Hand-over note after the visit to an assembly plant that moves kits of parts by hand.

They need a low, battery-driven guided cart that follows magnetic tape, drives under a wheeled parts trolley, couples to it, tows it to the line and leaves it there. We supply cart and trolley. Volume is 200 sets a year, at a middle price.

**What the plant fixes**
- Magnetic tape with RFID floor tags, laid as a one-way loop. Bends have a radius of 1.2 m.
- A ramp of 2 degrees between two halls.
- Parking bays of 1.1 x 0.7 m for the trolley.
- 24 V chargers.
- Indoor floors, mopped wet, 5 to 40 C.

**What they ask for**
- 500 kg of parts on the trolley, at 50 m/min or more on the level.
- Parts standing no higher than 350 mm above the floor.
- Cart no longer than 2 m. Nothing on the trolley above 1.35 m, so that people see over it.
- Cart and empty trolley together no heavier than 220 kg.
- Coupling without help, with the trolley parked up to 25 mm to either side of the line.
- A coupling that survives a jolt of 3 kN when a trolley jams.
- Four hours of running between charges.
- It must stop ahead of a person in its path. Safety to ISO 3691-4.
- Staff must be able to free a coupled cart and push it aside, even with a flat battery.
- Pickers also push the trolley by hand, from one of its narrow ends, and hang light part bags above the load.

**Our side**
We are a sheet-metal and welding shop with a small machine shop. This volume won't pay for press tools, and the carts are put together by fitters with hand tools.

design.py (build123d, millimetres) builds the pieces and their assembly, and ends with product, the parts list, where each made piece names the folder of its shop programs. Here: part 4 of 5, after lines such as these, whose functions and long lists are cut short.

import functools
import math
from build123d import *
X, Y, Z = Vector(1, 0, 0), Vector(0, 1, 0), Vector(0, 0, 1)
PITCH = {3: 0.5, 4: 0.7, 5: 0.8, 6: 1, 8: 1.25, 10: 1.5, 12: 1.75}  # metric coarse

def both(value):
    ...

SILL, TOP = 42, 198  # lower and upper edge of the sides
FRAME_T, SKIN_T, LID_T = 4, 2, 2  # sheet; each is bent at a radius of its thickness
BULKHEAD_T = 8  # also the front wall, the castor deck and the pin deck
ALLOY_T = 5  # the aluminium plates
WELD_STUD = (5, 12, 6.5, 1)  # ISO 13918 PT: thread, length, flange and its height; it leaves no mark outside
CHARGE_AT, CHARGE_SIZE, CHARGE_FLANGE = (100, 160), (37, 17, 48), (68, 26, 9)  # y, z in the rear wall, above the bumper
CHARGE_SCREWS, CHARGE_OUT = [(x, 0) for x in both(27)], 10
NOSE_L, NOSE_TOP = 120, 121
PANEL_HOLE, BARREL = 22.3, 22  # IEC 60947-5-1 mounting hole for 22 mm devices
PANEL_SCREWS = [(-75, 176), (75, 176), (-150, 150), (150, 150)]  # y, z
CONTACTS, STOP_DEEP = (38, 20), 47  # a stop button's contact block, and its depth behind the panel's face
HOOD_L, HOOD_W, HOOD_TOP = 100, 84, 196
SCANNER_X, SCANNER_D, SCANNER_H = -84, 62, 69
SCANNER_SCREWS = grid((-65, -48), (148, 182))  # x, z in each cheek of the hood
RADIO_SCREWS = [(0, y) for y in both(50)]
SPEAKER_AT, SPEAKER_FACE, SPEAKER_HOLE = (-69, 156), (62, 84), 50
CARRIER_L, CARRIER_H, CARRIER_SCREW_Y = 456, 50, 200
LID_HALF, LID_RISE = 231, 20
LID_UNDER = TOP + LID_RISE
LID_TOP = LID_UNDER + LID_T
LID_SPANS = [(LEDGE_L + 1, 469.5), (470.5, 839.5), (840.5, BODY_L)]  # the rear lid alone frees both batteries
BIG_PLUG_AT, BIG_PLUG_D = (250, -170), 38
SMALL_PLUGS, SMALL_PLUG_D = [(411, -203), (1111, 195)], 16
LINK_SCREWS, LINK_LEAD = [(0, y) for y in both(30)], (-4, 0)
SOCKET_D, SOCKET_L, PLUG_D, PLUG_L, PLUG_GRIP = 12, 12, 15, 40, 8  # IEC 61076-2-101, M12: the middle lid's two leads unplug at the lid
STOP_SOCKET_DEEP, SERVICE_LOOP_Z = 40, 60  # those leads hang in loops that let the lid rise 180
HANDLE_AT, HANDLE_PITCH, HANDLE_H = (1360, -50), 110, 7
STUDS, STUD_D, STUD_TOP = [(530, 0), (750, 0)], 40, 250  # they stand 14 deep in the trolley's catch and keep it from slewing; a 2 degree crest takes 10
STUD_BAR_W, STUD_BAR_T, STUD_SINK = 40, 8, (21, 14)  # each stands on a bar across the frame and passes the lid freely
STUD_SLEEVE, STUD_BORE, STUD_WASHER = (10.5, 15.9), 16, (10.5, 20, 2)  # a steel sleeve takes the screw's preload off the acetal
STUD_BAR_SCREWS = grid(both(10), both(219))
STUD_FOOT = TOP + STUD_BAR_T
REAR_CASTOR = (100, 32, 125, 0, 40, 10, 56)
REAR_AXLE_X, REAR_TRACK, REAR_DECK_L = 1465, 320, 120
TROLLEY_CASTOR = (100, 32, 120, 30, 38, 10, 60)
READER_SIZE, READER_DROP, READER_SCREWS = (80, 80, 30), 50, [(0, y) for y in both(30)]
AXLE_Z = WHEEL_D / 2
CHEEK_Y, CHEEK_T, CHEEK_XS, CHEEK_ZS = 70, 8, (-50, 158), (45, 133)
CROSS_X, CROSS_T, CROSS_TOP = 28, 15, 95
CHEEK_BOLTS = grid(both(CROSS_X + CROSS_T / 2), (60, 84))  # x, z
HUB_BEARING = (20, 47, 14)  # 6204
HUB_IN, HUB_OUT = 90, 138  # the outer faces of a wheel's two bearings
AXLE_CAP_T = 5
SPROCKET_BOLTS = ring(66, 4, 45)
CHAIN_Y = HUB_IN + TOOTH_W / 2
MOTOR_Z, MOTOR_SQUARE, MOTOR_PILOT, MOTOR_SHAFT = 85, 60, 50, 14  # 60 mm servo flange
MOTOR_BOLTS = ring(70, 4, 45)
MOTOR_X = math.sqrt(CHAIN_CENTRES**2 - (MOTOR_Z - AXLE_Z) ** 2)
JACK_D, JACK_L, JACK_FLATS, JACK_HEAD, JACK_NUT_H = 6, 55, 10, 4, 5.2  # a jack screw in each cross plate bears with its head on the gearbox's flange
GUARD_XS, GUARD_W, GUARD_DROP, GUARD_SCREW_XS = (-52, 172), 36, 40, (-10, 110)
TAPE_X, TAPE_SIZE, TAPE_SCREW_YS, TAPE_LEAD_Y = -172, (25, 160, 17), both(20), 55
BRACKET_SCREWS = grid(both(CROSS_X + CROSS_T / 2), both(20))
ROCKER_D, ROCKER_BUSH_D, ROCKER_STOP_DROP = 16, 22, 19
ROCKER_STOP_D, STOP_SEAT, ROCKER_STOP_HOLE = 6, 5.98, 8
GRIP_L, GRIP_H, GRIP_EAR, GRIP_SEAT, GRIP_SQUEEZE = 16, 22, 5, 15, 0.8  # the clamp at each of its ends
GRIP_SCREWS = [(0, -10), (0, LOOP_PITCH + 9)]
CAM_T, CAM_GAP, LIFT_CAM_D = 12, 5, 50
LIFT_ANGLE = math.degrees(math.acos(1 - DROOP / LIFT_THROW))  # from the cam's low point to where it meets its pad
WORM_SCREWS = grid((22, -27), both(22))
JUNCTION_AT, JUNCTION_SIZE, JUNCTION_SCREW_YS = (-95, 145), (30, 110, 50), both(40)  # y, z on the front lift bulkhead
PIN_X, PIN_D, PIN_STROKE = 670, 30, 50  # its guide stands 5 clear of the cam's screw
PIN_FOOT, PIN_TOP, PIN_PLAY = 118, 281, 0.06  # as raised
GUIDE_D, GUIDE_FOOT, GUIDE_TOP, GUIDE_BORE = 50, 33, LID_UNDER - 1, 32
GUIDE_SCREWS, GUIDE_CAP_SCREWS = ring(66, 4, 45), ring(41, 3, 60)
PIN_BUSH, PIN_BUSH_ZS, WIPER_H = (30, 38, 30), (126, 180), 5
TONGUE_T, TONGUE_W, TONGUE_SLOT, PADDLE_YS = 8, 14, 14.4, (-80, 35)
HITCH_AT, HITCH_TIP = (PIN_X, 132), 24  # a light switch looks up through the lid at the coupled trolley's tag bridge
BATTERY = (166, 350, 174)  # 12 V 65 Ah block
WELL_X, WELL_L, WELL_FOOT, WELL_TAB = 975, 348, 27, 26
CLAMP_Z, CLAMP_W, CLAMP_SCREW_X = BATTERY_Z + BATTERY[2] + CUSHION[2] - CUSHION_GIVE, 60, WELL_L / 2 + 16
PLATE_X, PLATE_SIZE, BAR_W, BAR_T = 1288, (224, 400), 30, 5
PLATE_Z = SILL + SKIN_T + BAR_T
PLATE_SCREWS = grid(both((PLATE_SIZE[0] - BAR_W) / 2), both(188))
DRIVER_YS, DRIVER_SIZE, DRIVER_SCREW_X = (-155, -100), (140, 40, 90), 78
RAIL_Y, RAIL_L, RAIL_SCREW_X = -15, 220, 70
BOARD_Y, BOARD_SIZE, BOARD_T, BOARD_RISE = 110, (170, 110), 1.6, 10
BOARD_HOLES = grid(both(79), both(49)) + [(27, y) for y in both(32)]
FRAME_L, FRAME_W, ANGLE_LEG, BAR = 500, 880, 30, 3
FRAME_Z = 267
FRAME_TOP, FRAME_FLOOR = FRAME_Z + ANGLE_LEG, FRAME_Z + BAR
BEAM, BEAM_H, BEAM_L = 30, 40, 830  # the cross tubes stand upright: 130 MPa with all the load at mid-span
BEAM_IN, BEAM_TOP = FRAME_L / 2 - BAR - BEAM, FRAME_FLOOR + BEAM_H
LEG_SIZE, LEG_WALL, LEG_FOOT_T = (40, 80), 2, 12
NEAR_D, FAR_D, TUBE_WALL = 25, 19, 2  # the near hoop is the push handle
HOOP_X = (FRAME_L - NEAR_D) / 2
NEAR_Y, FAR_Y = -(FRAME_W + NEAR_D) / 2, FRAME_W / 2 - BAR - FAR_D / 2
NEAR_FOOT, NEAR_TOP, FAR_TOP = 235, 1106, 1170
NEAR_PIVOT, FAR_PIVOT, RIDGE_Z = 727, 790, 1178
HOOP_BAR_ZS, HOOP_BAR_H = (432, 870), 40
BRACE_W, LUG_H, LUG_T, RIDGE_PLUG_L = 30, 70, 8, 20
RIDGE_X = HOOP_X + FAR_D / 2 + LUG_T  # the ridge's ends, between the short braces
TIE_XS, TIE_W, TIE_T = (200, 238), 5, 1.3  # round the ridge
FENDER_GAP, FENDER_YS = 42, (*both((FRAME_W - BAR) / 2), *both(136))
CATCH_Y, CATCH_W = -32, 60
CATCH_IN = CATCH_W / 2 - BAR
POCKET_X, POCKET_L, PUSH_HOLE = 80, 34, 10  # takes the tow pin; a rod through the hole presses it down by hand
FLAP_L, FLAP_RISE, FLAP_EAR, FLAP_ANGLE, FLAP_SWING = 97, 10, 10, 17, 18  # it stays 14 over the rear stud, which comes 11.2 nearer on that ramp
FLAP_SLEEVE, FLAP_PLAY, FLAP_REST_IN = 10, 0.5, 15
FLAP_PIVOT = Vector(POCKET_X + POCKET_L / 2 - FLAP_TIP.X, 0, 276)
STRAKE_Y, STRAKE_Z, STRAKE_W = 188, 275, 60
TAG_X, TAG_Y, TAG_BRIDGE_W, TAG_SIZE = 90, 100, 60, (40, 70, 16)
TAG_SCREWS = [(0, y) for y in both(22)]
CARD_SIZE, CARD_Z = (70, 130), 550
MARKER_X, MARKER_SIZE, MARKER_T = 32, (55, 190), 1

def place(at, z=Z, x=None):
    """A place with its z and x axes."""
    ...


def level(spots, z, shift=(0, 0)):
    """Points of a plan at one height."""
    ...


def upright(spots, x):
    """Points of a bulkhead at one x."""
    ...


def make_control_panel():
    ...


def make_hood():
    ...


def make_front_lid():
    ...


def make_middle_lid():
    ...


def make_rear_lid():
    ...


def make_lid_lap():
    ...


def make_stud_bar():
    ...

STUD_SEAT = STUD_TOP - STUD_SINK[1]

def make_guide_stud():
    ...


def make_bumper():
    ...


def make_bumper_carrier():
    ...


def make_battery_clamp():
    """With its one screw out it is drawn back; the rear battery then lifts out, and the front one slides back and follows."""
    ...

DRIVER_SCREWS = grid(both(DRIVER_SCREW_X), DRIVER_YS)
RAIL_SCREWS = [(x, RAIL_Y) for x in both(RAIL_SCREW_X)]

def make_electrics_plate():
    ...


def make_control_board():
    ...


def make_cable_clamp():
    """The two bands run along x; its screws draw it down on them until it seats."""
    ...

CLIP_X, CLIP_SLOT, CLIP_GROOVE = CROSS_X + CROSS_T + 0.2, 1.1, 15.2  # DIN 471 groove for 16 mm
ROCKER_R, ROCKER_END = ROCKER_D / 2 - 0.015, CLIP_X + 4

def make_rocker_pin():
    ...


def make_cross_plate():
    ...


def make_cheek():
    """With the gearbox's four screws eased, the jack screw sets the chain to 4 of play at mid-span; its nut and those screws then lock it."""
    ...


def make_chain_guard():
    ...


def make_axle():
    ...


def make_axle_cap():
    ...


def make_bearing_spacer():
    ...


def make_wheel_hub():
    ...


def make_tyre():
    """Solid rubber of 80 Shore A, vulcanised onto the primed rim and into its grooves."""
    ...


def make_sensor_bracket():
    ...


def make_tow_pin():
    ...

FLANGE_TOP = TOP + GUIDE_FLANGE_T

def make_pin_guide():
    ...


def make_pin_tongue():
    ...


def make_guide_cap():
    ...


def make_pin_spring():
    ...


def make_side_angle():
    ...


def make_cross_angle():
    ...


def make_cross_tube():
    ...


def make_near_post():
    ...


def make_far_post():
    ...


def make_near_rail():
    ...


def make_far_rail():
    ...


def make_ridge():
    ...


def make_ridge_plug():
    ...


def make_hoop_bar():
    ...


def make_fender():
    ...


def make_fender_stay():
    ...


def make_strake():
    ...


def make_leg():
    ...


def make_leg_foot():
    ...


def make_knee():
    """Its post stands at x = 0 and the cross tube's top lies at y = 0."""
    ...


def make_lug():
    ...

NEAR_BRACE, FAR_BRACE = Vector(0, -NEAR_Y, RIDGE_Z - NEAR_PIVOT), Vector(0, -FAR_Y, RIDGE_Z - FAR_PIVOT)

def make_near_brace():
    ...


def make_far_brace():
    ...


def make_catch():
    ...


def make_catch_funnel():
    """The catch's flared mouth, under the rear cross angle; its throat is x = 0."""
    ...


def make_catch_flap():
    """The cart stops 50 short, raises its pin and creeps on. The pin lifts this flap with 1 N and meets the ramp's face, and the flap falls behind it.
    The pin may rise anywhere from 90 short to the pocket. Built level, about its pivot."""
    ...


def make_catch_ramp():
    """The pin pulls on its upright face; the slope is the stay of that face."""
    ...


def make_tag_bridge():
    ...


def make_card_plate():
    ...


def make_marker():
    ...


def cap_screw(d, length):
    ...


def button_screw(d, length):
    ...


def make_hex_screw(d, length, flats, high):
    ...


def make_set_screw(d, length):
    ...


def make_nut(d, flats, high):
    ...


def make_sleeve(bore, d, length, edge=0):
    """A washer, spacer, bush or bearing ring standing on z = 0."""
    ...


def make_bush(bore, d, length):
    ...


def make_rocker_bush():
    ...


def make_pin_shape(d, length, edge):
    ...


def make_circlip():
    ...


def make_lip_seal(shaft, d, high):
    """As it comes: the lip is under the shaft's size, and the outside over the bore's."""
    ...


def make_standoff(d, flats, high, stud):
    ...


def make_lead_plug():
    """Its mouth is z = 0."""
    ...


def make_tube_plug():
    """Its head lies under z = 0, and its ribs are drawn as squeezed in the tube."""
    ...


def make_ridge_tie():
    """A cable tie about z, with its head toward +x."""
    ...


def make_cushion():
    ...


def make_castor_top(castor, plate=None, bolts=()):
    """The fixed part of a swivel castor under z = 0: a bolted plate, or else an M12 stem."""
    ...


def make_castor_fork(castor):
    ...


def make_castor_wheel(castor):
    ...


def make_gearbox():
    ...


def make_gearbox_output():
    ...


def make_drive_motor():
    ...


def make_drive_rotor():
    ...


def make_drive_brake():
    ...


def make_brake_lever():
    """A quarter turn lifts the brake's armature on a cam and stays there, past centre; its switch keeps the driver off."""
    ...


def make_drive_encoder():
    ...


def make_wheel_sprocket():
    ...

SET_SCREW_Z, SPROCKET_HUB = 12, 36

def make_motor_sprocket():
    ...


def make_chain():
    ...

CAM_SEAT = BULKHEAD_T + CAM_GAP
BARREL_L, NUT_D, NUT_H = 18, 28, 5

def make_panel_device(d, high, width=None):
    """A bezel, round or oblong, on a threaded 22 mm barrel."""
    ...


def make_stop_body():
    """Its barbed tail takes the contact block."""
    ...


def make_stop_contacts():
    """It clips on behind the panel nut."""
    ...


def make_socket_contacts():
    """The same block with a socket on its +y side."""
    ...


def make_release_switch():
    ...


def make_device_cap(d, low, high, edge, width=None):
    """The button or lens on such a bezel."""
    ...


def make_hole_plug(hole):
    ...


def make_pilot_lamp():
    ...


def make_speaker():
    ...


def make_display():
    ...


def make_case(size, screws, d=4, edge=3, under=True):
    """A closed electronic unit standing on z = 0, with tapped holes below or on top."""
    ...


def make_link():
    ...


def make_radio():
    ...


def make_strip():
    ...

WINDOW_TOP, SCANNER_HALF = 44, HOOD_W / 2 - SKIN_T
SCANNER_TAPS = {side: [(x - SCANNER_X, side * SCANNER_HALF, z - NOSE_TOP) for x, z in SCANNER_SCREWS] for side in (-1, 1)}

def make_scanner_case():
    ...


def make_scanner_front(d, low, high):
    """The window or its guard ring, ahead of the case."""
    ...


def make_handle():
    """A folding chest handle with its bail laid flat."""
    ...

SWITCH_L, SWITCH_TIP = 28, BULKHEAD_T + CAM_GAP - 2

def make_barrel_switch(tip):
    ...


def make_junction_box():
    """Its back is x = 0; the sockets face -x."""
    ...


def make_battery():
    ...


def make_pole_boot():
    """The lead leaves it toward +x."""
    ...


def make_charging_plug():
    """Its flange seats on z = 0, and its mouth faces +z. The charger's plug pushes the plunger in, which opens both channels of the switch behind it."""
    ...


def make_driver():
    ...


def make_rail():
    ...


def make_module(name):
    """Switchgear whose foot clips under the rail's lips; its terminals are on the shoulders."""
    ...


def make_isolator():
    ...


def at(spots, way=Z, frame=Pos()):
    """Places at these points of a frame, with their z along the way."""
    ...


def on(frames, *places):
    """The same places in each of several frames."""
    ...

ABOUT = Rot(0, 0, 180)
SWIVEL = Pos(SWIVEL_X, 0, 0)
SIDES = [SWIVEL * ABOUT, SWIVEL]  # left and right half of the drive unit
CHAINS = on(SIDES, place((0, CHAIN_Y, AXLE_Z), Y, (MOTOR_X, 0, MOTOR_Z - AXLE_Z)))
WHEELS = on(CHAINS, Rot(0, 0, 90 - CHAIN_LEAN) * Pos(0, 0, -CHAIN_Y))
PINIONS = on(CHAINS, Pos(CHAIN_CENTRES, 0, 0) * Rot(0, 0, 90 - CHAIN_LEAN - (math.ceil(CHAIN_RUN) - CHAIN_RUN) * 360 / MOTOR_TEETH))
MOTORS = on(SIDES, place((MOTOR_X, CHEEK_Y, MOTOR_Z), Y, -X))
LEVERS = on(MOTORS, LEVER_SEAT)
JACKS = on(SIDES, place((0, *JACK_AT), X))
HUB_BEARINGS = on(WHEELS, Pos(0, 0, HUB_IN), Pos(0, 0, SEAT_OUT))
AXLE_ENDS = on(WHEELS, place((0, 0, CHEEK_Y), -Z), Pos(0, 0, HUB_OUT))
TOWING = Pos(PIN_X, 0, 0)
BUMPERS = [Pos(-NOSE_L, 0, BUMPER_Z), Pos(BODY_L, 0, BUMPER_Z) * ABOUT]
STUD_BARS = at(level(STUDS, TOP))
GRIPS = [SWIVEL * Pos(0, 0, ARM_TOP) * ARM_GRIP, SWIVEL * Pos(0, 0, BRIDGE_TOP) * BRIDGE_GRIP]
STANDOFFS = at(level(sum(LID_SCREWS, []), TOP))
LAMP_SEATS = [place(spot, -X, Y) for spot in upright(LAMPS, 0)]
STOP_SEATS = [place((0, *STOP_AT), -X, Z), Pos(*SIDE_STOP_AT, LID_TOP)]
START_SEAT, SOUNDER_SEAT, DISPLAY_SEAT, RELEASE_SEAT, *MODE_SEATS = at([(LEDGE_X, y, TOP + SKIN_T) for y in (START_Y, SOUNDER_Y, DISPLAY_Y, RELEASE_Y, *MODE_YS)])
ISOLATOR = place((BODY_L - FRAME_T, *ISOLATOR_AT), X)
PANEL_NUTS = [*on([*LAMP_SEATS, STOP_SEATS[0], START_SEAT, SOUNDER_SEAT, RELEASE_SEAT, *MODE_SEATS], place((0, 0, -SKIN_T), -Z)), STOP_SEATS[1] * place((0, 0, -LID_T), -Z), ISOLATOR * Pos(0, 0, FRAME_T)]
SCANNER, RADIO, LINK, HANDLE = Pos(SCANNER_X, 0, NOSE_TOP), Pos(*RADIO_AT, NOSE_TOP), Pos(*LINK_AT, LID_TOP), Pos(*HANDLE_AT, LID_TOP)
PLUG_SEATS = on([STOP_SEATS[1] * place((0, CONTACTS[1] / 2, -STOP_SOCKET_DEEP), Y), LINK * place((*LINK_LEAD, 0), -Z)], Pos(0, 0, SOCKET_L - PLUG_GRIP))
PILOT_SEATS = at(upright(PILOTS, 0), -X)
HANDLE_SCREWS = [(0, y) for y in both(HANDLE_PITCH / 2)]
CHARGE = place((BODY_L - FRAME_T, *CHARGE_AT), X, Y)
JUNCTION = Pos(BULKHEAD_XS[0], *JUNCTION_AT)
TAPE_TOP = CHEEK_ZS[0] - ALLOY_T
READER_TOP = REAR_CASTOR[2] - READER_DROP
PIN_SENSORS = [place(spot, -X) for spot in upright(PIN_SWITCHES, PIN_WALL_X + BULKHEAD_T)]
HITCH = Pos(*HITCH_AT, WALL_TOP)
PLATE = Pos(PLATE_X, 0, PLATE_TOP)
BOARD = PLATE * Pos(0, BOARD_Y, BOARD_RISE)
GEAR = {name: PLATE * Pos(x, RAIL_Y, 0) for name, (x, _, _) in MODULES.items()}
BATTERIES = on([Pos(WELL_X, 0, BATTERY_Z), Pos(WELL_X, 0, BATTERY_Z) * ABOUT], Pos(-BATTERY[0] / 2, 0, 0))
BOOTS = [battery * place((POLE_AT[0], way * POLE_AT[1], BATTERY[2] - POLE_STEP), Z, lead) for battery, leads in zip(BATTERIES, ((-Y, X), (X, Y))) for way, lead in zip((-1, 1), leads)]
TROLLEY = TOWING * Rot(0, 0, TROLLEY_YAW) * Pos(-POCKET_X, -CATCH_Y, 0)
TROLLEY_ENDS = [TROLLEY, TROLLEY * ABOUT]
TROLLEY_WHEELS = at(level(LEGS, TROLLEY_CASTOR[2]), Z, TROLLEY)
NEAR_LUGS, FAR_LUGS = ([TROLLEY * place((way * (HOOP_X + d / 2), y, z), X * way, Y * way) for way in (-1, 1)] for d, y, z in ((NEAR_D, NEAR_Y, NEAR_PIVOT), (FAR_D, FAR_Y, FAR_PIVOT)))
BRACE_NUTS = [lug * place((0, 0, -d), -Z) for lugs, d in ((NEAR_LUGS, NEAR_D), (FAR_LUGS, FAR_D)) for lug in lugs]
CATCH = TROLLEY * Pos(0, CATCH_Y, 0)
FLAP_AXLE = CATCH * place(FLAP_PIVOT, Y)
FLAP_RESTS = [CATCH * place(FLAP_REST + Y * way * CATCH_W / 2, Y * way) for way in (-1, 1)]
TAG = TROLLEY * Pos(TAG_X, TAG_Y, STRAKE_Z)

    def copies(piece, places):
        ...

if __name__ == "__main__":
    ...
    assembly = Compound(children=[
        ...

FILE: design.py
        *copies(make_cable_clamp(), GRIPS),  # Cable clamp
        *copies(cap_screw(4, 20), on(GRIPS, *at(level(GRIP_SCREWS, GRIP_SEAT)))),  # Cable clamp screw
        SWIVEL * place((0, 0, AXLE_Z), X) * make_rocker_pin(),  # Rocker pin-1
        SWIVEL * place((0, ROCKER_R + 20, AXLE_Z), Y) * make_set_screw(6, 20),  # Rocker set screw-1
        *copies(make_circlip(), on(SIDES, place((CLIP_X, 0, AXLE_Z), X, -Y))),  # Rocker circlip
        SWIVEL * place((-40, 0, AXLE_Z - ROCKER_STOP_DROP), X) * make_pin_shape(ROCKER_STOP_D, 80, 0.6),  # Rocker stop-1

        *copies(make_cross_plate(), on(SIDES, Pos(CROSS_X, 0, 0))),  # Cross plate
        *copies(make_rocker_bush(), on(SIDES, place((CROSS_X, 0, AXLE_Z), -X))),  # Rocker bush
        *copies(make_cheek(), on(SIDES, Pos(0, CHEEK_Y, 0))),  # Cheek
        *copies(button_screw(8, 20), on(SIDES, *at([(x, CHEEK_Y + CHEEK_T, z) for x, z in CHEEK_BOLTS], Y))),  # Cheek screw
        *copies(make_axle(), WHEELS),  # Axle
        *copies(make_axle_cap(), AXLE_ENDS),  # Axle cap
        *copies(button_screw(8, 16), on(AXLE_ENDS, Pos(0, 0, AXLE_CAP_T))),  # Axle screw
        *copies(make_sleeve(HUB_BEARING[0], 28.6, HUB_BEARING[2]), HUB_BEARINGS),  # Hub bearing inner ring
        *copies(make_sleeve(28.7, *HUB_BEARING[1:], 0.3), HUB_BEARINGS),  # Hub bearing outer ring
        *copies(make_bearing_spacer(), WHEELS),  # Bearing spacer
        *copies(make_wheel_hub(), WHEELS),  # Wheel hub
        *copies(make_tyre(), WHEELS),  # Tyre
        *copies(make_wheel_sprocket(), on(WHEELS, Pos(0, 0, CHAIN_Y))),  # Wheel sprocket
        *copies(button_screw(5, 16), on(WHEELS, *at(level(SPROCKET_BOLTS, HUB_IN), -Z))),  # Sprocket screw
        *copies(make_gearbox(), MOTORS),  # Gearbox
        *copies(make_gearbox_output(), on(PINIONS, Pos(0, 0, CHEEK_Y - CHAIN_Y))),  # Gearbox output
        *copies(make_drive_motor(), MOTORS),  # Drive motor
        *copies(make_drive_rotor(), MOTORS),  # Drive rotor
        *copies(make_drive_brake(), MOTORS),  # Drive brake
        *copies(make_brake_lever(), LEVERS),  # Brake lever
        *copies(make_drive_encoder(), MOTORS),  # Drive encoder
        *copies(make_sleeve(5.3, 10, 1), on(MOTORS, *at(level(MOTOR_BOLTS, CHEEK_T)))),  # Gearbox washer
        *copies(make_hex_screw(5, 16, 8, 3.5), on(MOTORS, *at(level(MOTOR_BOLTS, CHEEK_T + 1)))),  # Gearbox screw
        *copies(make_hex_screw(JACK_D, JACK_L, JACK_FLATS, JACK_HEAD), on(JACKS, Pos(0, 0, MOTOR_X - MOTOR_SQUARE / 2 - JACK_HEAD))),  # Jack screw
        *copies(make_nut(JACK_D, JACK_FLATS, JACK_NUT_H), on(JACKS, Pos(0, 0, CROSS_X + CROSS_T))),  # Jack lock nut
        *copies(make_motor_sprocket(), PINIONS),  # Motor sprocket
        *copies(make_set_screw(5, 10), on(PINIONS, place((0, MOTOR_SHAFT / 2 + 10, SET_SCREW_Z), Y))),  # Sprocket set screw
        *copies(make_chain(), CHAINS),  # Chain
        *copies(make_chain_guard(), on(SIDES, Pos(0, CHEEK_Y, CHEEK_ZS[1]))),  # Chain guard
        *copies(button_screw(4, 8), on(SIDES, *[Pos(x, CHEEK_Y + CHEEK_T / 2, CHEEK_ZS[1] + LID_T) for x in GUARD_SCREW_XS])),  # Guard screw
        SWIVEL * Pos(0, 0, CHEEK_ZS[0]) * make_sensor_bracket(),  # Sensor bracket-1
        *copies(button_screw(5, 12), at(level(BRACKET_SCREWS, TAPE_TOP), -Z, SWIVEL)),  # Bracket screw
        SWIVEL * Pos(TAPE_X, 0, TAPE_TOP - TAPE_SIZE[2]) * make_case(TAPE_SIZE, [(0, y) for y in TAPE_SCREW_YS], edge=1, under=False),  # Tape sensor-1
        *copies(button_screw(4, 12), [SWIVEL * Pos(TAPE_X, y, CHEEK_ZS[0]) for y in TAPE_SCREW_YS]),  # Tape sensor screw

        TOWING * make_pin_guide(),  # Pin guide-1
        *copies(cap_screw(6, 16), at(level(GUIDE_SCREWS, FLANGE_TOP), Z, TOWING)),  # Guide screw
        *copies(make_bush(*PIN_BUSH), [Pos(PIN_X, 0, z) for z in PIN_BUSH_ZS]),  # Pin bush
        Pos(PIN_X, 0, GUIDE_TOP - WIPER_H) * make_lip_seal(PIN_D, PIN_BUSH[1], WIPER_H),  # Pin wiper-1
        TOWING * make_tow_pin(),  # Tow pin-1
        Pos(PIN_X, 0, PIN_FOOT) * make_pin_tongue(),  # Pin tongue-1
        place((PIN_X, 0, PIN_FOOT - TONGUE_T), -Z) * cap_screw(8, 20),  # Tongue screw-1
        Pos(PIN_X, 0, GUIDE_FOOT) * make_pin_spring(),  # Pin spring-1
        Pos(PIN_X, 0, GUIDE_FOOT) * make_guide_cap(),  # Guide cap-1
        *copies(button_screw(4, 12), at(level(GUIDE_CAP_SCREWS, GUIDE_FOOT - FRAME_T), -Z, TOWING)),  # Guide cap screw
        *copies(make_barrel_switch(SWITCH_TIP), PIN_SENSORS),  # Pin switch
        HITCH * make_barrel_switch(HITCH_TIP),  # Hitch switch-1
        *copies(make_stud_bar(), STUD_BARS),  # Stud bar
        *copies(button_screw(6, 12), on(STUD_BARS, *at(level(STUD_BAR_SCREWS, STUD_BAR_T)))),  # Stud bar screw
        *copies(make_guide_stud(), at(level(STUDS, 0))),  # Guide stud
        *copies(make_sleeve(*STUD_SLEEVE, STUD_SEAT - STUD_FOOT), at(level(STUDS, STUD_FOOT))),  # Stud sleeve
        *copies(make_sleeve(*STUD_WASHER), at(level(STUDS, STUD_SEAT))),  # Stud washer
        *copies(cap_screw(10, 40), at(level(STUDS, STUD_SEAT + STUD_WASHER[2]))),  # Stud screw

        *copies(make_battery(), BATTERIES),  # Battery
        *copies(make_pole_boot(), BOOTS),  # Pole boot
        Pos(WELL_X, 0, CLAMP_Z) * make_battery_clamp(),  # Battery clamp-1
        *copies(make_cushion(), [Pos(WELL_X + x, 0, CLAMP_Z) for x in both(BATTERY[0] / 2)]),  # Battery cushion
        Pos(WELL_X + CLAMP_SCREW_X, 0, CLAMP_Z + FRAME_T) * button_screw(4, 8),  # Clamp screw-1
        Pos(PLATE_X, 0, PLATE_Z) * make_electrics_plate(),  # Electrics plate-1
        *copies(button_screw(5, 10), at(level(PLATE_SCREWS, 0), Z, PLATE)),  # Plate screw
        *copies(make_driver(), [PLATE * Pos(0, y, 0) for y in DRIVER_YS]),  # Motor driver
        *copies(button_screw(4, 8), at(level(DRIVER_SCREWS, 3), Z, PLATE)),  # Driver screw
        PLATE * Pos(0, RAIL_Y, 0) * make_rail(),  # Top-hat rail-1
        *copies(button_screw(4, 6), at(level(RAIL_SCREWS, 1), Z, PLATE)),  # Rail screw
        GEAR["terminals"] * make_module("terminals"),  # Terminal block-1
        GEAR["fuse"] * make_module("fuse"),  # Fuse holder-1
        GEAR["branches"] * make_module("branches"),  # Branch fuses-1
        GEAR["contactor"] * make_module("contactor"),  # Contactor-1
        GEAR["relay"] * make_module("relay"),  # Safety relay-1
        GEAR["converter"] * make_module("converter"),  # Converter-1
        *copies(make_standoff(3, 5.5, BOARD_RISE, 6), at(level(BOARD_HOLES, -BOARD_RISE), Z, BOARD)),  # Board standoff
        BOARD * make_control_board(),  # Control board-1
        *copies(button_screw(3, 6), at(level(BOARD_HOLES, BOARD_T), Z, BOARD)),  # Board screw
        ISOLATOR * make_isolator(),  # Isolator-1
        CHARGE * make_charging_plug(),  # Charging plug-1
        *copies(button_screw(4, 10), at(level(CHARGE_SCREWS, FRAME_T), Z, CHARGE)),  # Charging plug screw
        Pos(REAR_AXLE_X, 0, READER_TOP - READER_SIZE[2]) * make_case(READER_SIZE, READER_SCREWS, 5, under=False),  # RFID reader-1
        *copies(make_sleeve(5.3, 12, READER_DROP), at(level(READER_SCREWS, READER_TOP, (REAR_AXLE_X, 0)))),  # Reader spacer
        *copies(cap_screw(5, 60), at(level(READER_SCREWS, REAR_CASTOR[2] + FRAME_T, (REAR_AXLE_X, 0)))),  # Reader screw
        JUNCTION * make_junction_box(),  # Junction box-1
        *copies(button_screw(4, 16), at([(BULKHEAD_T, y, 0) for y in JUNCTION_SCREW_YS], X, JUNCTION)),  # Junction box screw

        Pos() * make_control_panel(),  # Control panel-1
        Pos() * make_hood(),  # Scanner hood-1
        *copies(button_screw(4, 8), at(upright(PANEL_SCREWS, 0), -X)),  # Panel screw
        *copies(make_panel_device(30, 8, 38), LAMP_SEATS),  # Lamp body
        *copies(make_device_cap(26, 8, 15, 2, 34), LAMP_SEATS),  # Lamp lens
        *copies(make_stop_body(), STOP_SEATS),  # Stop button body
        *copies(make_device_cap(34, 18, 34, 7), STOP_SEATS),  # Stop button head
        STOP_SEATS[0] * make_stop_contacts(),  # Stop contacts-1
        STOP_SEATS[1] * make_socket_contacts(),  # Side stop contacts-1
        PILOT_SEATS[0] * make_pilot_lamp(),  # Yellow pilot lamp-1
        PILOT_SEATS[1] * make_pilot_lamp(),  # Green pilot lamp-1
        RELEASE_SEAT * make_release_switch(),  # Release switch-1
        START_SEAT * make_panel_device(30, 8),  # Start button body-1
        START_SEAT * make_device_cap(27, 8, 16, 4),  # Start button cap-1
        *copies(make_panel_device(26, 5), MODE_SEATS),  # Mode button
        SOUNDER_SEAT * make_panel_device(34, 10),  # Sounder-1
        *copies(make_sleeve(BARREL, NUT_D, NUT_H), PANEL_NUTS),  # Panel nut
        DISPLAY_SEAT * make_display(),  # Display-1
        SCANNER * make_scanner_case(),  # Scanner case-1
        SCANNER * make_scanner_front(SCANNER_D, 0, WINDOW_TOP),  # Scanner window-1
        SCANNER * make_scanner_front(SCANNER_D + 4, 18, 24),  # Scanner ring-1
        *copies(button_screw(4, 8), [place((x, side * HOOD_W / 2, z), Y * side) for side in (-1, 1) for x, z in SCANNER_SCREWS]),  # Scanner screw
        RADIO * make_radio(),  # Radio-1
        *copies(button_screw(4, 8), at(level(RADIO_SCREWS, -SKIN_T), -Z, RADIO)),  # Radio screw
        Pos(*SPEAKER_AT, NOSE_TOP) * make_speaker(),  # Speaker-1
        *copies(make_bumper_carrier(), BUMPERS),  # Bumper carrier
        *copies(button_screw(4, 6), at([(SKIN_T, y, 0) for y in both(CARRIER_SCREW_Y)], X, BUMPERS[0])),  # Nose carrier screw
        *copies(button_screw(4, 8), at([(FRAME_T, y, 0) for y in both(CARRIER_SCREW_Y)], X, BUMPERS[1])),  # Carrier screw
        *copies(make_strip(), on(BUMPERS, Pos(-ALLOY_T, 0, 0))),  # Switch strip
        *copies(make_bumper(), BUMPERS),  # Bumper

        *copies(make_standoff(4, 7, LID_RISE, 8), STANDOFFS),  # Lid standoff
        Pos(0, 0, TOP) * make_front_lid(),  # Front lid-1
        Pos(0, 0, TOP) * make_middle_lid(),  # Middle lid-1
        Pos(0, 0, TOP) * make_rear_lid(),  # Rear lid-1
        *copies(button_screw(4, 8), on(STANDOFFS, Pos(0, 0, LID_RISE + LID_T))),  # Lid screw
        *copies(make_lid_lap(), [Pos(x, 0, LID_UNDER - LID_T) for x in LID_SPANS[1]]),  # Lid lap
        Pos(*BIG_PLUG_AT, LID_TOP) * make_hole_plug(BIG_PLUG_D),  # Large lid plug-1
        *copies(make_hole_plug(SMALL_PLUG_D), at(level(SMALL_PLUGS, LID_TOP))),  # Small lid plug
        LINK * make_link(),  # Optical link-1
        *copies(make_lead_plug(), PLUG_SEATS),  # Lead plug
        *copies(button_screw(4, 8), at(level(LINK_SCREWS, -LID_T), -Z, LINK)),  # Link screw
        HANDLE * make_handle(),  # Lid handle-1
        *copies(button_screw(4, 8), at(level(HANDLE_SCREWS, -LID_T), -Z, HANDLE)),  # Handle screw

        *copies(make_side_angle(), on(TROLLEY_ENDS, Pos(0, -FRAME_W / 2, FRAME_Z))),  # Side angle
        *copies(make_cross_angle(), on(TROLLEY_ENDS, Pos(-FRAME_L / 2, 0, FRAME_Z) * Rot(0, 0, -90))),  # Cross angle
        *copies(make_cross_tube(), on(TROLLEY_ENDS, place((-BEAM_IN - BEAM / 2, -BEAM_L / 2, BEAM_TOP - BEAM_H / 2), Y, X))),  # Cross tube
        *copies(make_leg(), on(TROLLEY_WHEELS, Pos(0, 0, LEG_FOOT_T))),  # Trolley leg
        *copies(make_leg_foot(), TROLLEY_WHEELS),  # Leg foot

        *copies(make_near_post(), [TROLLEY * place((x, NEAR_Y, NEAR_FOOT), Z, X * -x) for x in both(HOOP_X)]),  # Handle post
        *copies(make_tube_plug(), [TROLLEY * Pos(x, NEAR_Y, NEAR_FOOT) for x in both(HOOP_X)]),  # Tube plug
        *copies(make_far_post(), [TROLLEY * place((x, FAR_Y, FRAME_FLOOR), Z, X * -x) for x in both(HOOP_X)]),  # Back post
        TROLLEY * place((-HOOP_X, NEAR_Y, NEAR_TOP), X, -Z) * make_near_rail(),  # Handle rail-1
        TROLLEY * place((-HOOP_X, FAR_Y, FAR_TOP), X, -Z) * make_far_rail(),  # Back rail-1
        *copies(make_hoop_bar(), [TROLLEY * place((0, BAR - FRAME_W / 2, z), -Y, X) for z in HOOP_BAR_ZS]),  # Hoop bar
        TROLLEY * place((-FRAME_L / 2 - FENDER_GAP, 0, FRAME_Z + ANGLE_LEG / 2), -X, Y) * make_fender(),  # Fender-1
        *copies(make_fender_stay(), [TROLLEY * place((-(FRAME_L + FENDER_GAP) / 2, y + BAR / 2, FRAME_Z + ANGLE_LEG / 2), -Y, X) for y in FENDER_YS]),  # Fender stay
        *copies(make_knee(), [TROLLEY * place((x, y, BEAM_TOP), X * way, Y * way) for y, way in ((NEAR_Y + NEAR_D / 2, 1), (FAR_Y - FAR_D / 2, -1)) for x in both(HOOP_X)]),  # Knee
        *copies(make_lug(), NEAR_LUGS + FAR_LUGS),  # Lug
        CATCH * make_catch(),  # Catch-1
        CATCH * Pos(POCKET_X - POCKET_L / 2, 0, 0) * ABOUT * make_catch_ramp(),  # Catch ramp-1
        CATCH * Pos(BEAM_IN, 0, 0) * make_catch_funnel(),  # Catch funnel-1
        CATCH * Pos(FLAP_PIVOT) * Rot(0, -FLAP_ANGLE, 0) * make_catch_flap(),  # Catch flap-1
        FLAP_AXLE * Pos(0, 0, -CATCH_IN) * make_sleeve(6.4, FLAP_SLEEVE, 2 * CATCH_IN),  # Flap sleeve-1
        FLAP_AXLE * Pos(0, 0, CATCH_W / 2) * cap_screw(6, 70),  # Flap screw-1
        FLAP_AXLE * place((0, 0, -CATCH_W / 2), -Z) * make_nut(6, 10, 7),  # Flap nut-1
        *copies(make_sleeve(5.3, 10, 1), FLAP_RESTS),  # Flap rest washer
        *copies(button_screw(5, 8), on(FLAP_RESTS, Pos(0, 0, 1))),  # Flap rest
        TROLLEY * Pos(0, STRAKE_Y, STRAKE_Z) * make_strake(),  # Strake-1
        TAG * make_tag_bridge(),  # Tag bridge-1
        TAG * Pos(0, 0, BAR) * make_case(TAG_SIZE, TAG_SCREWS, edge=2),  # Trolley tag-1
        *copies(button_screw(4, 10), at(level(TAG_SCREWS, 0), -Z, TAG)),  # Tag screw
        TROLLEY * place((-HOOP_X - FAR_D / 2, FAR_Y + (FAR_D - CARD_SIZE[0]) / 2, CARD_Z), -X, Y) * make_card_plate(),  # Card plate-1
        TROLLEY * place((MARKER_X, -FRAME_W / 2, HOOP_BAR_ZS[0] + (HOOP_BAR_H - MARKER_SIZE[1]) / 2), -Y, X) * make_marker(),  # Marker-1
        *copies(make_near_brace(), [TROLLEY * place((way * (RIDGE_X + BAR), NEAR_Y, NEAR_PIVOT), X * way, NEAR_BRACE) for way in (-1, 1)]),  # Long brace
        *copies(make_far_brace(), [TROLLEY * place((way * RIDGE_X, FAR_Y, FAR_PIVOT), X * way, FAR_BRACE) for way in (-1, 1)]),  # Short brace
        *copies(cap_screw(6, 45), on(NEAR_LUGS + FAR_LUGS, Pos(0, 0, LUG_T + BAR))),  # Brace screw
        *copies(make_nut(6, 10, 7), BRACE_NUTS),  # Brace nut
        TROLLEY * place((BAR - RIDGE_X, 0, RIDGE_Z), X) * make_ridge(),  # Ridge-1
        *copies(make_ridge_plug(), on(TROLLEY_ENDS, place((-RIDGE_X, 0, RIDGE_Z), X))),  # Ridge plug
        *copies(cap_screw(6, 20), on(TROLLEY_ENDS, place((-RIDGE_X - 2 * BAR, 0, RIDGE_Z), -X))),  # Ridge screw
        *copies(make_ridge_tie(), [TROLLEY * place((x, 0, RIDGE_Z), X, Z) for x in TIE_XS]),  # Ridge tie
        *copies(make_castor_top(TROLLEY_CASTOR), TROLLEY_WHEELS),  # Trolley castor stem
        *copies(make_castor_fork(TROLLEY_CASTOR), TROLLEY_WHEELS),  # Trolley castor fork
        *copies(make_castor_wheel(TROLLEY_CASTOR), TROLLEY_WHEELS),  # Trolley castor wheel
    ])

    def each(name, count, which=1):
        """The names of the first, second, ... set of so many copies."""
        return [f"{name}-{k + 1}" for k in range(count * (which - 1), count * which)]

    def sets(which=1, **counts):
        return [copy for name, count in counts.items() for copy in each(name.replace("_", " "), count, which)]

    def put(names, *moves):
        """A step of the order; the moves lead from the piece's place outward."""
        step = {"put": [names] if isinstance(names, str) else names}
        if len(moves) == 1:
            return step | {"from": list(moves[0].normalized()), "travel": moves[0].length}
        return step | ({"path": [list(move) for move in moves]} if moves else {})

    def group(name, *steps):
        return {"group": name, "steps": list(steps)}

    def joined(how, firsts, seconds):
        """Each of the first copies to one other, or to its own of several."""
        firsts, seconds = ([names] if isinstance(names, str) else names for names in (firsts, seconds))
        return [[first, seconds[k * len(seconds) // len(firsts)], how] for k, first in enumerate(firsts)]

    def made(material, finish, *names):
        return {name: {"folder": name.lower().replace(" ", "_"), "material": material, "finish": finish} for name in names}

    def standard(bought, *names):
        return {name: {"bought": bought, "finish": "zinc steel"} for name in names}

    def unit(bought, material, finish, grams, *threads):
        return {"bought": bought, "material": material, "finish": finish, "grams": grams} | ({"threads": sum(threads, [])} if threads else {})

    def thread(spots, way, d, length, male=False, pitch=None):
        return [{"male": male, "d": d, "pitch": pitch or PITCH[d], "from": list(spot), "to": list(Vector(spot) + way * length)} for spot in spots]

    def hinge(name, parent, where, limits=None, moves=None, **more):
        """A hinge about the z axis of a place."""
        joint = {"name": name, "type": "hinge", "on": parent, "moves": moves or name, "at": list(where.position), "axis": list(where.z_axis.direction)}
        return joint | ({"range": limits} if limits else {}) | more

    def slide(name, moves, where, limits, **more):
        return hinge(name, "chassis", where, limits, moves, **more) | {"type": "slide"}

    def axle_of(castor, where):
        return where * place((castor[3], 0, castor[0] / 2 - castor[2]), -Y)

    GREY, BLACK, ZERO = "#bcbcc8 paint", "black plastic", [(0, 0, 0)]
    TOW, LEAVE = 500, 1300
    HANDS = list(enumerate(("left", "right"), 1))
    CAM_NAMES, ROLLER_NAMES = ["rear cam", "front cam", "pin cam"], ["rear roller", "front roller"]
    CAM_LOW, CAM_HIGH = -round(LIFT_ANGLE), round(180 - LIFT_ANGLE)
    LIFTED = {name: CAM_HIGH for name in CAM_NAMES[:2]}
    GEARMOTOR = "planetary gearbox 20:1 with 24 V 400 W brushless motor, spring brake with latching hand release, and encoder, 60 mm flange"
    WORM_MOTOR = "worm gear motor 24 V 36 W, 10 rpm, 12 N m, self-locking, with Hall pulse sensor and home switch"
    SCANNER_UNIT = "scanning infrared obstacle sensor 24 V 6 W, 4 m, 0.2 s, with two field-select inputs, and stop-field and health outputs that are on while all is clear"
    LAMP, STOP, START = "short-body amber LED lamp 24 V 1 W, 22 mm", "latching emergency stop button, 22 mm", "short-body green push button, 22 mm, two NO contacts"
    SWIVEL_CASTOR, FIXED_CASTOR = "plate swivel castor 75 x 25, polyurethane, 100 high, holes 61.5 x 51.5, 75 kg", "fixed castor, polyurethane 100 x 32, plate 100 x 85, 150 kg"
    STEM_CASTOR, TAPER = "heavy swivel castor 100 x 32, cast polyurethane on a ball-bearing core, stem M12 x 25, 250 kg", "tapered roller bearing 32912 (60 x 85 x 17), cup and cone"
    barrel = thread(ZERO, -Z, BARREL, BARREL_L, True, 1.5)
    tapped = lambda screws, d=4: thread(level(screws, 0), Z, d, 9)
    pieces = {
        **made("mild steel S235", GREY, "Left side", "Right side", "Front wall", "Rear wall", "Castor deck", "Lift bulkhead", "Pin bulkhead", "Pin deck", "Post foot", "Battery well", "Floor bar", "Rear deck"),
        **made("steel DC01", GREY, "Nose", "Radio lip", "Duct", "Control panel", "Scanner hood", "Front lid", "Middle lid", "Rear lid", "Lid lap", "Floor pan"),
        **made("mild steel S235", "zinc steel", "Bridge", "Spring cup", "Swivel arm", "Cross plate", "Cheek", "Guide cap", "Battery clamp", "Stud bar"),
        **made("structural steel S355", "zinc steel", "Pin tongue"),
        **made("steel DC01", "zinc steel", "Chain guard"),
        **made("stainless steel 304", "stainless steel", "Arm shim"),
        **made("steel C45", "blackened steel", "Guide post", "Swivel housing", "Kingpin", "Rocker pin", "Axle", "Axle cap", "Bearing spacer", "Wheel hub", "Lift cam", "Pin cam"),
        **made("steel C45", "chrome", "Tow pin"),
        **made("phosphor bronze", "phosphor bronze", "Post cap", "Wear pad"),
        **made("aluminium 6061-T6", "aluminium", "Pin guide"),
        **made("aluminium 5052-H32", "aluminium", "Bumper carrier", "Sensor bracket", "Electrics plate"),
        **made("acetal (POM)", "white plastic", "Guide stud"),
        **made("PA12", BLACK, "Cable clamp"),
        **made("spring steel", "spring steel", "Suspension spring", "Pin spring"),
        **made("rubber NR", "black rubber", "Tyre"),
        **made("foam", "black rubber", "Bumper"),
        **made("FR4", "green plastic", "Control board"),
        **made("stainless steel 304", "stainless steel", "Side angle", "Cross angle", "Cross tube", "Trolley leg", "Leg foot", "Handle post", "Back post", "Handle rail", "Back rail", "Hoop bar", "Fender", "Fender stay",
               "Knee", "Lug", "Catch", "Catch ramp", "Catch funnel", "Catch flap", "Strake", "Tag bridge", "Long brace", "Short brace", "Ridge", "Ridge plug"),
        **made("stainless steel 304", "white paint", "Card plate"),
        **made("PET", "#1f7a45 plastic", "Marker"),
        # All screws of the drive unit but its jack screws, those of the lift, the tow pin and the trolley, and the castors' stems, go in with thread locker.
        **standard("ISO7380 M3x6", "Board screw"),
        **standard("ISO7380 M4x6", "Rail screw", "Nose carrier screw"),
        **standard("ISO7380 M4x8", "Guard screw", "Driver screw", "Panel screw", "Scanner screw", "Radio screw", "Carrier screw", "Link screw", "Handle screw", "Lid screw", "Clamp screw"),
        **standard("ISO7380 M4x10", "Charging plug screw", "Tag screw"),
        **standard("ISO7380 M4x12", "Guide cap screw", "Tape sensor screw"),
        **standard("ISO7380 M4x16", "Junction box screw"),
        **standard("ISO7380 M4x25", "Centre switch screw"),
        **standard("ISO7380 M5x8", "Flap rest"),
        **standard("ISO7380 M5x10", "Cam screw", "Roller screw", "Saddle screw", "Plate screw"),
        **standard("ISO7380 M5x12", "Bracket screw"),
        **standard("ISO7380 M5x16", "Sprocket screw", "Arm screw"),
        **standard("ISO7380 M6x12", "Stud bar screw"),
        **standard("ISO7380 M8x16", "Axle screw"),
        **standard("ISO7380 M8x20", "Cheek screw", "Buffer screw"),
        **standard("ISO4017 M5x16", "Gearbox screw", "Worm motor screw"),  # a spanner reaches them behind the sprocket and beside the bridge
        **standard("ISO4017 M6x55", "Jack screw"),
        **standard("ISO4017 M8x12", "Front castor screw"),  # from below into the deck, so that a castor is changed from outside
        **standard("ISO7089 M5", "Gearbox washer", "Flap rest washer"),
        **standard("ISO7089 M10", "Stud washer"),
        **standard("ISO4762 M4x12", "Pad screw"),
        **standard("ISO4762 M4x20", "Cable clamp screw"),
        **standard("ISO4762 M5x60", "Reader screw"),
        **standard("ISO4762 M6x16", "Housing screw", "Guide screw"),
        **standard("ISO4762 M6x20", "Ridge screw"),
        **standard("ISO4762 M6x45", "Brace screw"),
        **standard("ISO4762 M6x70", "Flap screw"),
        **standard("ISO4762 M8x20", "Rear castor screw", "Tongue screw"),
        **standard("ISO4762 M8x35", "Post cap screw"),  # the spring has only 36 N left when it comes free
        **standard("ISO4762 M10x20", "Post screw"),  # tightened once the drive unit has lined the posts up
        **standard("ISO4762 M10x40", "Stud screw"),
        **standard("ISO4026 M5x10", "Sprocket set screw"),
        **standard("ISO4026 M6x20", "Rocker set screw"),
        **standard("ISO2338 5x16", "Arm dowel"),
        **standard("ISO4032 M6", "Jack lock nut"),
        **standard("ISO7040 M5", "Clip nut"),
        **standard("ISO7040 M6", "Brace nut", "Flap nut"),
        **standard("ISO7040 M8", "Castor nut"),
        **standard("BEARING 6200", "Roller inner ring", "Roller outer ring"),
        **standard("BEARING 6204", "Hub bearing inner ring", "Hub bearing outer ring"),
        "Rocker stop": unit("hardened dowel pin 6 m6 x 80, steel, ISO 8734", "bearing steel 100Cr6", "steel", 18),
        **dict.fromkeys(("Cam washer", "Roller washer"), unit("large or penny washer ISO7093 M5, 15 x 1, zinc steel", "steel", "zinc steel", 1.2)),
        "Stud sleeve": unit("steel spacer sleeve 10.5 x 16 h11 x 30", "steel", "zinc steel", 26),
        "Flap sleeve": unit("stainless spacer sleeve 6.4 x 10 x 54", "stainless steel 304", "stainless steel", 20),
        "Rocker circlip": unit("shaft circlip DIN 471 16 x 1, groove 15.2 x 1.1", "spring steel", "blackened steel", 0.7) | {"flexible": True},
        "Kingpin bearing cup": unit(TAPER, "bearing steel 100Cr6", "steel", 95),
        "Kingpin bearing cone": unit(TAPER, "bearing steel 100Cr6", "steel", 190),
        "Kingpin seal": unit("radial lip seal 70 x 85 x 7, nbr", "rubber NBR", "black rubber", 20),
        "Pin wiper": unit("wiper ring 30 x 38 x 5, nbr", "rubber NBR", "black rubber", 4),
        "Post bush": unit("sintered bronze bush 16 x 22 x 25", "sintered bronze", "phosphor bronze", 30),
        "Pin bush": unit("sintered bronze bush 30 x 38 x 30", "sintered bronze", "phosphor bronze", 86),
        "Rocker bush": unit("flanged sintered bush 16 x 22 x 16, flange 28 x 3", "sintered bronze", "phosphor bronze", 24),
        "Swivel buffer": unit("rubber-metal bush 8 x 20 x 13, with steel inner sleeve", "rubber NR", "black rubber", 8),
        "Battery cushion": unit("self-adhesive EPDM foam pad 50 x 40 x 6", "foam", "black rubber", 2),
        "Pole boot": unit("insulating rubber boot for a battery pole 16", "rubber EPDM", "black rubber", 4),
        "Ridge tie": unit("cable tie 5 wide", "PA6", BLACK, 1),
        "Tube plug": unit("ribbed insert for round tube 25 x 2", "LDPE", "grey plastic", 2.9),
        "Bulkhead grommet": unit("rubber grommet, hole 36, bore 32, panel 8", "rubber EPDM", "black rubber", 7),
        "Wall grommet": unit("rubber grommet, hole 36, bore 32, panel 4", "rubber EPDM", "black rubber", 6),
        "Reader grommet": unit("rubber grommet, hole 12, bore 8, panel 4", "rubber EPDM", "black rubber", 1.2),
        "Side plug": unit("blind rubber grommet, hole 25, panel 4", "rubber EPDM", "dark grey rubber", 4),
        "Cable saddle": unit("cable saddle 12 mm, M5 insert", "PA6", BLACK, 6, thread(ZERO, Z, 5, 7)),
        "Weld stud": unit("weld stud M5 x 12, ISO 13918 PT, steel 4.8, copper plated", "mild steel S235", "copper plated steel", 1.7, thread([(0, 0, WELD_STUD[3])], Z, 5, WELD_STUD[1] - WELD_STUD[3], True)),
        **{name: unit(f"rubber-lined steel retaining clip DIN 3016-1, {bore} mm, band 12, hole 5.3", "steel", "zinc steel", grams) for name, bore, grams in (("Large cable clip", 22, 10.5), ("Cable clip", 15, 8.2), ("Small cable clip", 4, 4.4))},
        "Lead plug": unit("keyed moulded cable plug M12, 4 poles, straight", "TPU", BLACK, 12, thread(ZERO, Z, SOCKET_D, PLUG_GRIP, False, 1)),
        "Lid standoff": unit("male-female hexagon standoff M4 x 20 + 8, 7 across flats, steel", "steel", "zinc steel", 6, thread(ZERO, -Z, 4, 8, True), thread([(0, 0, LID_RISE)], -Z, 4, 9)),
        "Board standoff": unit("brass hexagon standoff M3 x 10, male-female", "brass", "brass", 2, thread(ZERO, -Z, 3, 6, True), thread([(0, 0, BOARD_RISE)], -Z, 3, 7)),
        "Reader spacer": unit("nylon spacer sleeve 5.3 x 12 x 50", "PA6", "white plastic", 5),
        "Large lid plug": unit("snap-in hole plug 38", "PA6", BLACK, 6),
        "Small lid plug": unit("snap-in hole plug 16", "PA6", BLACK, 1.4),
        "Lid handle": unit("folding chest handle 150 x 64, two M4", "stainless steel 304", "chrome", 190, thread(level(HANDLE_SCREWS, 0), Z, 4, HANDLE_H)),
        "Front castor plate": unit(SWIVEL_CASTOR, "steel", "zinc steel", 153),
        "Front castor fork": unit(SWIVEL_CASTOR, "steel", "zinc steel", 194),
        "Front castor wheel": unit(SWIVEL_CASTOR, "polyurethane", BLACK, 87),
        "Rear castor bracket": unit(FIXED_CASTOR, "steel", "zinc steel", 334),
        "Rear castor wheel": unit(FIXED_CASTOR, "polyurethane", BLACK, 256),
        "Trolley castor stem": unit(STEM_CASTOR, "steel", "zinc steel", 160, thread(ZERO, Z, 12, 25, True)),
        "Trolley castor fork": unit(STEM_CASTOR, "steel", "zinc steel", 310),
        "Trolley castor wheel": unit(STEM_CASTOR, "polyurethane", BLACK, 330),
        "Gearbox": unit(GEARMOTOR, "steel", "blackened steel", 750, thread(level(MOTOR_BOLTS, 0), -Z, 5, 10)),
        "Gearbox output": unit(GEARMOTOR, "steel", "steel", 450),
        "Drive motor": unit(GEARMOTOR, "aluminium", "black paint", 1000),
        "Drive rotor": unit(GEARMOTOR, "steel", "steel", 420),
        "Drive brake": unit(GEARMOTOR, "steel", "zinc steel", 400),
        "Brake lever": unit(GEARMOTOR, "steel", "zinc steel", 36),
        "Drive encoder": unit(GEARMOTOR, "PBT-GF30", BLACK, 80),
        "Wheel sprocket": unit("plate sprocket 06B-1, 30 teeth, bore 55, four holes on 66", "steel C45", "blackened steel", 154),
        "Motor sprocket": unit("sprocket 06B-1, 26 teeth, bore 14 with keyway and M5 set screw", "steel C45", "blackened steel", 300, thread([(0, MOTOR_SHAFT / 2, SET_SCREW_Z)], Y, 5, (SPROCKET_HUB - MOTOR_SHAFT) / 2)),
        "Chain": unit("roller chain 06B-1, simplex, 52 pitches", "steel", "steel", 203),
        "Worm motor": unit(WORM_MOTOR, "aluminium", "zinc steel", 1000, thread(level(WORM_SCREWS, 0), -Z, 5, 9)),
        "Worm motor shaft": unit(WORM_MOTOR, "steel", "steel", 200, thread([(0, 0, CAM_SEAT + CAM_T)], -Z, 5, 12)),
        "Pin switch": unit("inductive proximity switch M12 x 1, 24 V PNP, 4 mm", "brass", "nickel", 25, thread([(0, 0, SWITCH_TIP)], -Z, 12, SWITCH_TIP, True, 1)),
        "Hitch switch": unit("diffuse photoelectric switch M12 x 1, 24 V PNP, 100 mm", "brass", "nickel", 30, thread([(0, 0, HITCH_TIP)], -Z, 12, HITCH_TIP, True, 1)),
        "Centre switch": unit("inductive proximity switch, block 30 x 18 x 17, 24 V PNP, 4 mm", "PBT-GF30", BLACK, 25),
        "Tape sensor": unit("magnetic tape guide sensor 24 V 1 W, 160 mm, RS-485", "aluminium", "black paint", 140, thread(level([(0, y) for y in TAPE_SCREW_YS], TAPE_SIZE[2]), -Z, 4, 9)),
        "RFID reader": unit("RFID floor tag reader 24 V 2 W, RS-485", "PBT-GF30", BLACK, 260, thread(level(READER_SCREWS, READER_SIZE[2]), -Z, 5, 9)),
        "Trolley tag": unit("passive on-metal RFID tag 70 x 40", "PA6", BLACK, 50, tapped(TAG_SCREWS)),
        "Battery": unit("sealed lead-acid battery 12 V 65 Ah", "ABS", "dark grey plastic", 22000),
        "Motor driver": unit("brushless servo driver 24 V, 25 A, 50 A peak, with its own logic supply, two STO inputs, safe creep-speed signal, brake output with release input, braking resistor, RS-485", "aluminium", "black paint", 650),
        "Top-hat rail": unit("top-hat rail EN 60715 35 x 7.5, 220 long", "steel", "zinc steel", 73),
        "Terminal block": unit("rail distribution block 100 A", "PA6", "blue plastic", 150),
        "Fuse holder": unit("rail fuse holder with 60 A fuse", "PA6", "white plastic", 170),
        "Branch fuses": unit("rail fuse holder, two ways, with 30 A and 10 A blade fuses", "PA6", "white plastic", 60),
        "Contactor": unit("DC contactor 100 A with mirror contact, coil 24 V", "PA6", "grey plastic", 520),
        "Safety relay": unit("configurable safety relay 24 V 3 W, ten two-channel inputs, four 6 A outputs, four signal outputs", "PA6", "yellow plastic", 360),
        "Converter": unit("rail DC-DC converter 18-36 V to 24 V 6 A, fused input", "aluminium", "aluminium", 480),
        "Isolator": unit("key battery isolator switch 100 A", "PA6-GF30", BLACK, 160, thread(ZERO, Z, BARREL, 12, True, 1.5)),
        "Charging plug": unit("panel charging connector 50 A, keyed, two shrouded poles, and a two-channel NC switch that the charger's plug opens", "PC", "red plastic", 60, thread(level(CHARGE_SCREWS, 0), -Z, 4, CHARGE_FLANGE[2])),
        "Junction box": unit("sensor junction box 24 V, twelve keyed M8 sockets", "PBT-GF30", BLACK, 220, thread([(0, y, 0) for y in JUNCTION_SCREW_YS], -X, 4, 9)),
        "Lamp body": unit(LAMP, "PC", BLACK, 16, barrel),
        "Lamp lens": unit(LAMP, "PC", "#d9601a plastic", 5),
        "Stop button body": unit(STOP, "PA6", BLACK, 35, barrel),
        "Stop button head": unit(STOP, "PA6", "#d81e2c plastic", 10),
        "Stop contacts": unit("clip-on contact block for a 22 mm stop button, two NC contacts", "PA6", "grey plastic", 24),
        "Side stop contacts": unit("clip-on contact block for a 22 mm stop button, two NC contacts, M12 socket", "PA6", "grey plastic", 32,
                                   thread([(0, CONTACTS[1] / 2, -STOP_SOCKET_DEEP)], Y, SOCKET_D, SOCKET_L, True, 1)),
        **{f"{colour.title()} pilot lamp": unit(f"snap-in {colour} LED pilot lamp 24 V 0.3 W, hole 8", "PC", f"{colour} plastic", 1.5) for colour in ("yellow", "green")},
        "Release switch": unit("short-body key switch, 22 mm, spring return, two NO contacts, 24 V", "zinc", "chrome", 45, barrel),
        "Start button body": unit(START, "zinc", "chrome", 35, barrel),
        "Start button cap": unit(START, "PA6", "#1fa583 plastic", 4),
        "Mode button": unit("short-body black push button, 22 mm, NO contact", "PA6", BLACK, 18, barrel),
        "Sounder": unit("panel buzzer 24 V 0.5 W, 22 mm", "PA6", BLACK, 20, barrel),
        "Panel nut": unit("panel nut M22 x 1.5", "PA6", BLACK, 2, thread(ZERO, Z, BARREL, NUT_H, False, 1.5)),
        "Display": unit("snap-in LED station display 24 V 1 W, cut-out 43 x 25", "PC", "#5a1820 plastic", 22),
        "Scanner case": unit(SCANNER_UNIT, "ABS", "#2a35a0 plastic", 300, *[thread(spots, -Y * side, 4, 9) for side, spots in SCANNER_TAPS.items()]),
        "Scanner window": unit(SCANNER_UNIT, "PC", BLACK, 150),
        "Scanner ring": unit(SCANNER_UNIT, "PC", "#d8b020 plastic", 2),
        "Radio": unit("radio modem 24 V 3 W, RS-485", "ABS", BLACK, 280, tapped(RADIO_SCREWS)),
        "Speaker": unit("snap-in melody speaker 24 V 3 W, hole 50", "ABS", "grey plastic", 70),
        "Optical link": unit("optical data link 24 V 2 W, M12 socket", "ABS", BLACK, 240, tapped(LINK_SCREWS), thread([(*LINK_LEAD, 0)], -Z, SOCKET_D, SOCKET_L, True, 1)),
        "Switch strip": unit("safety edge switch strip 25 x 30 x 450, hollow, two channels", "rubber EPDM", "black rubber", 200),
    }
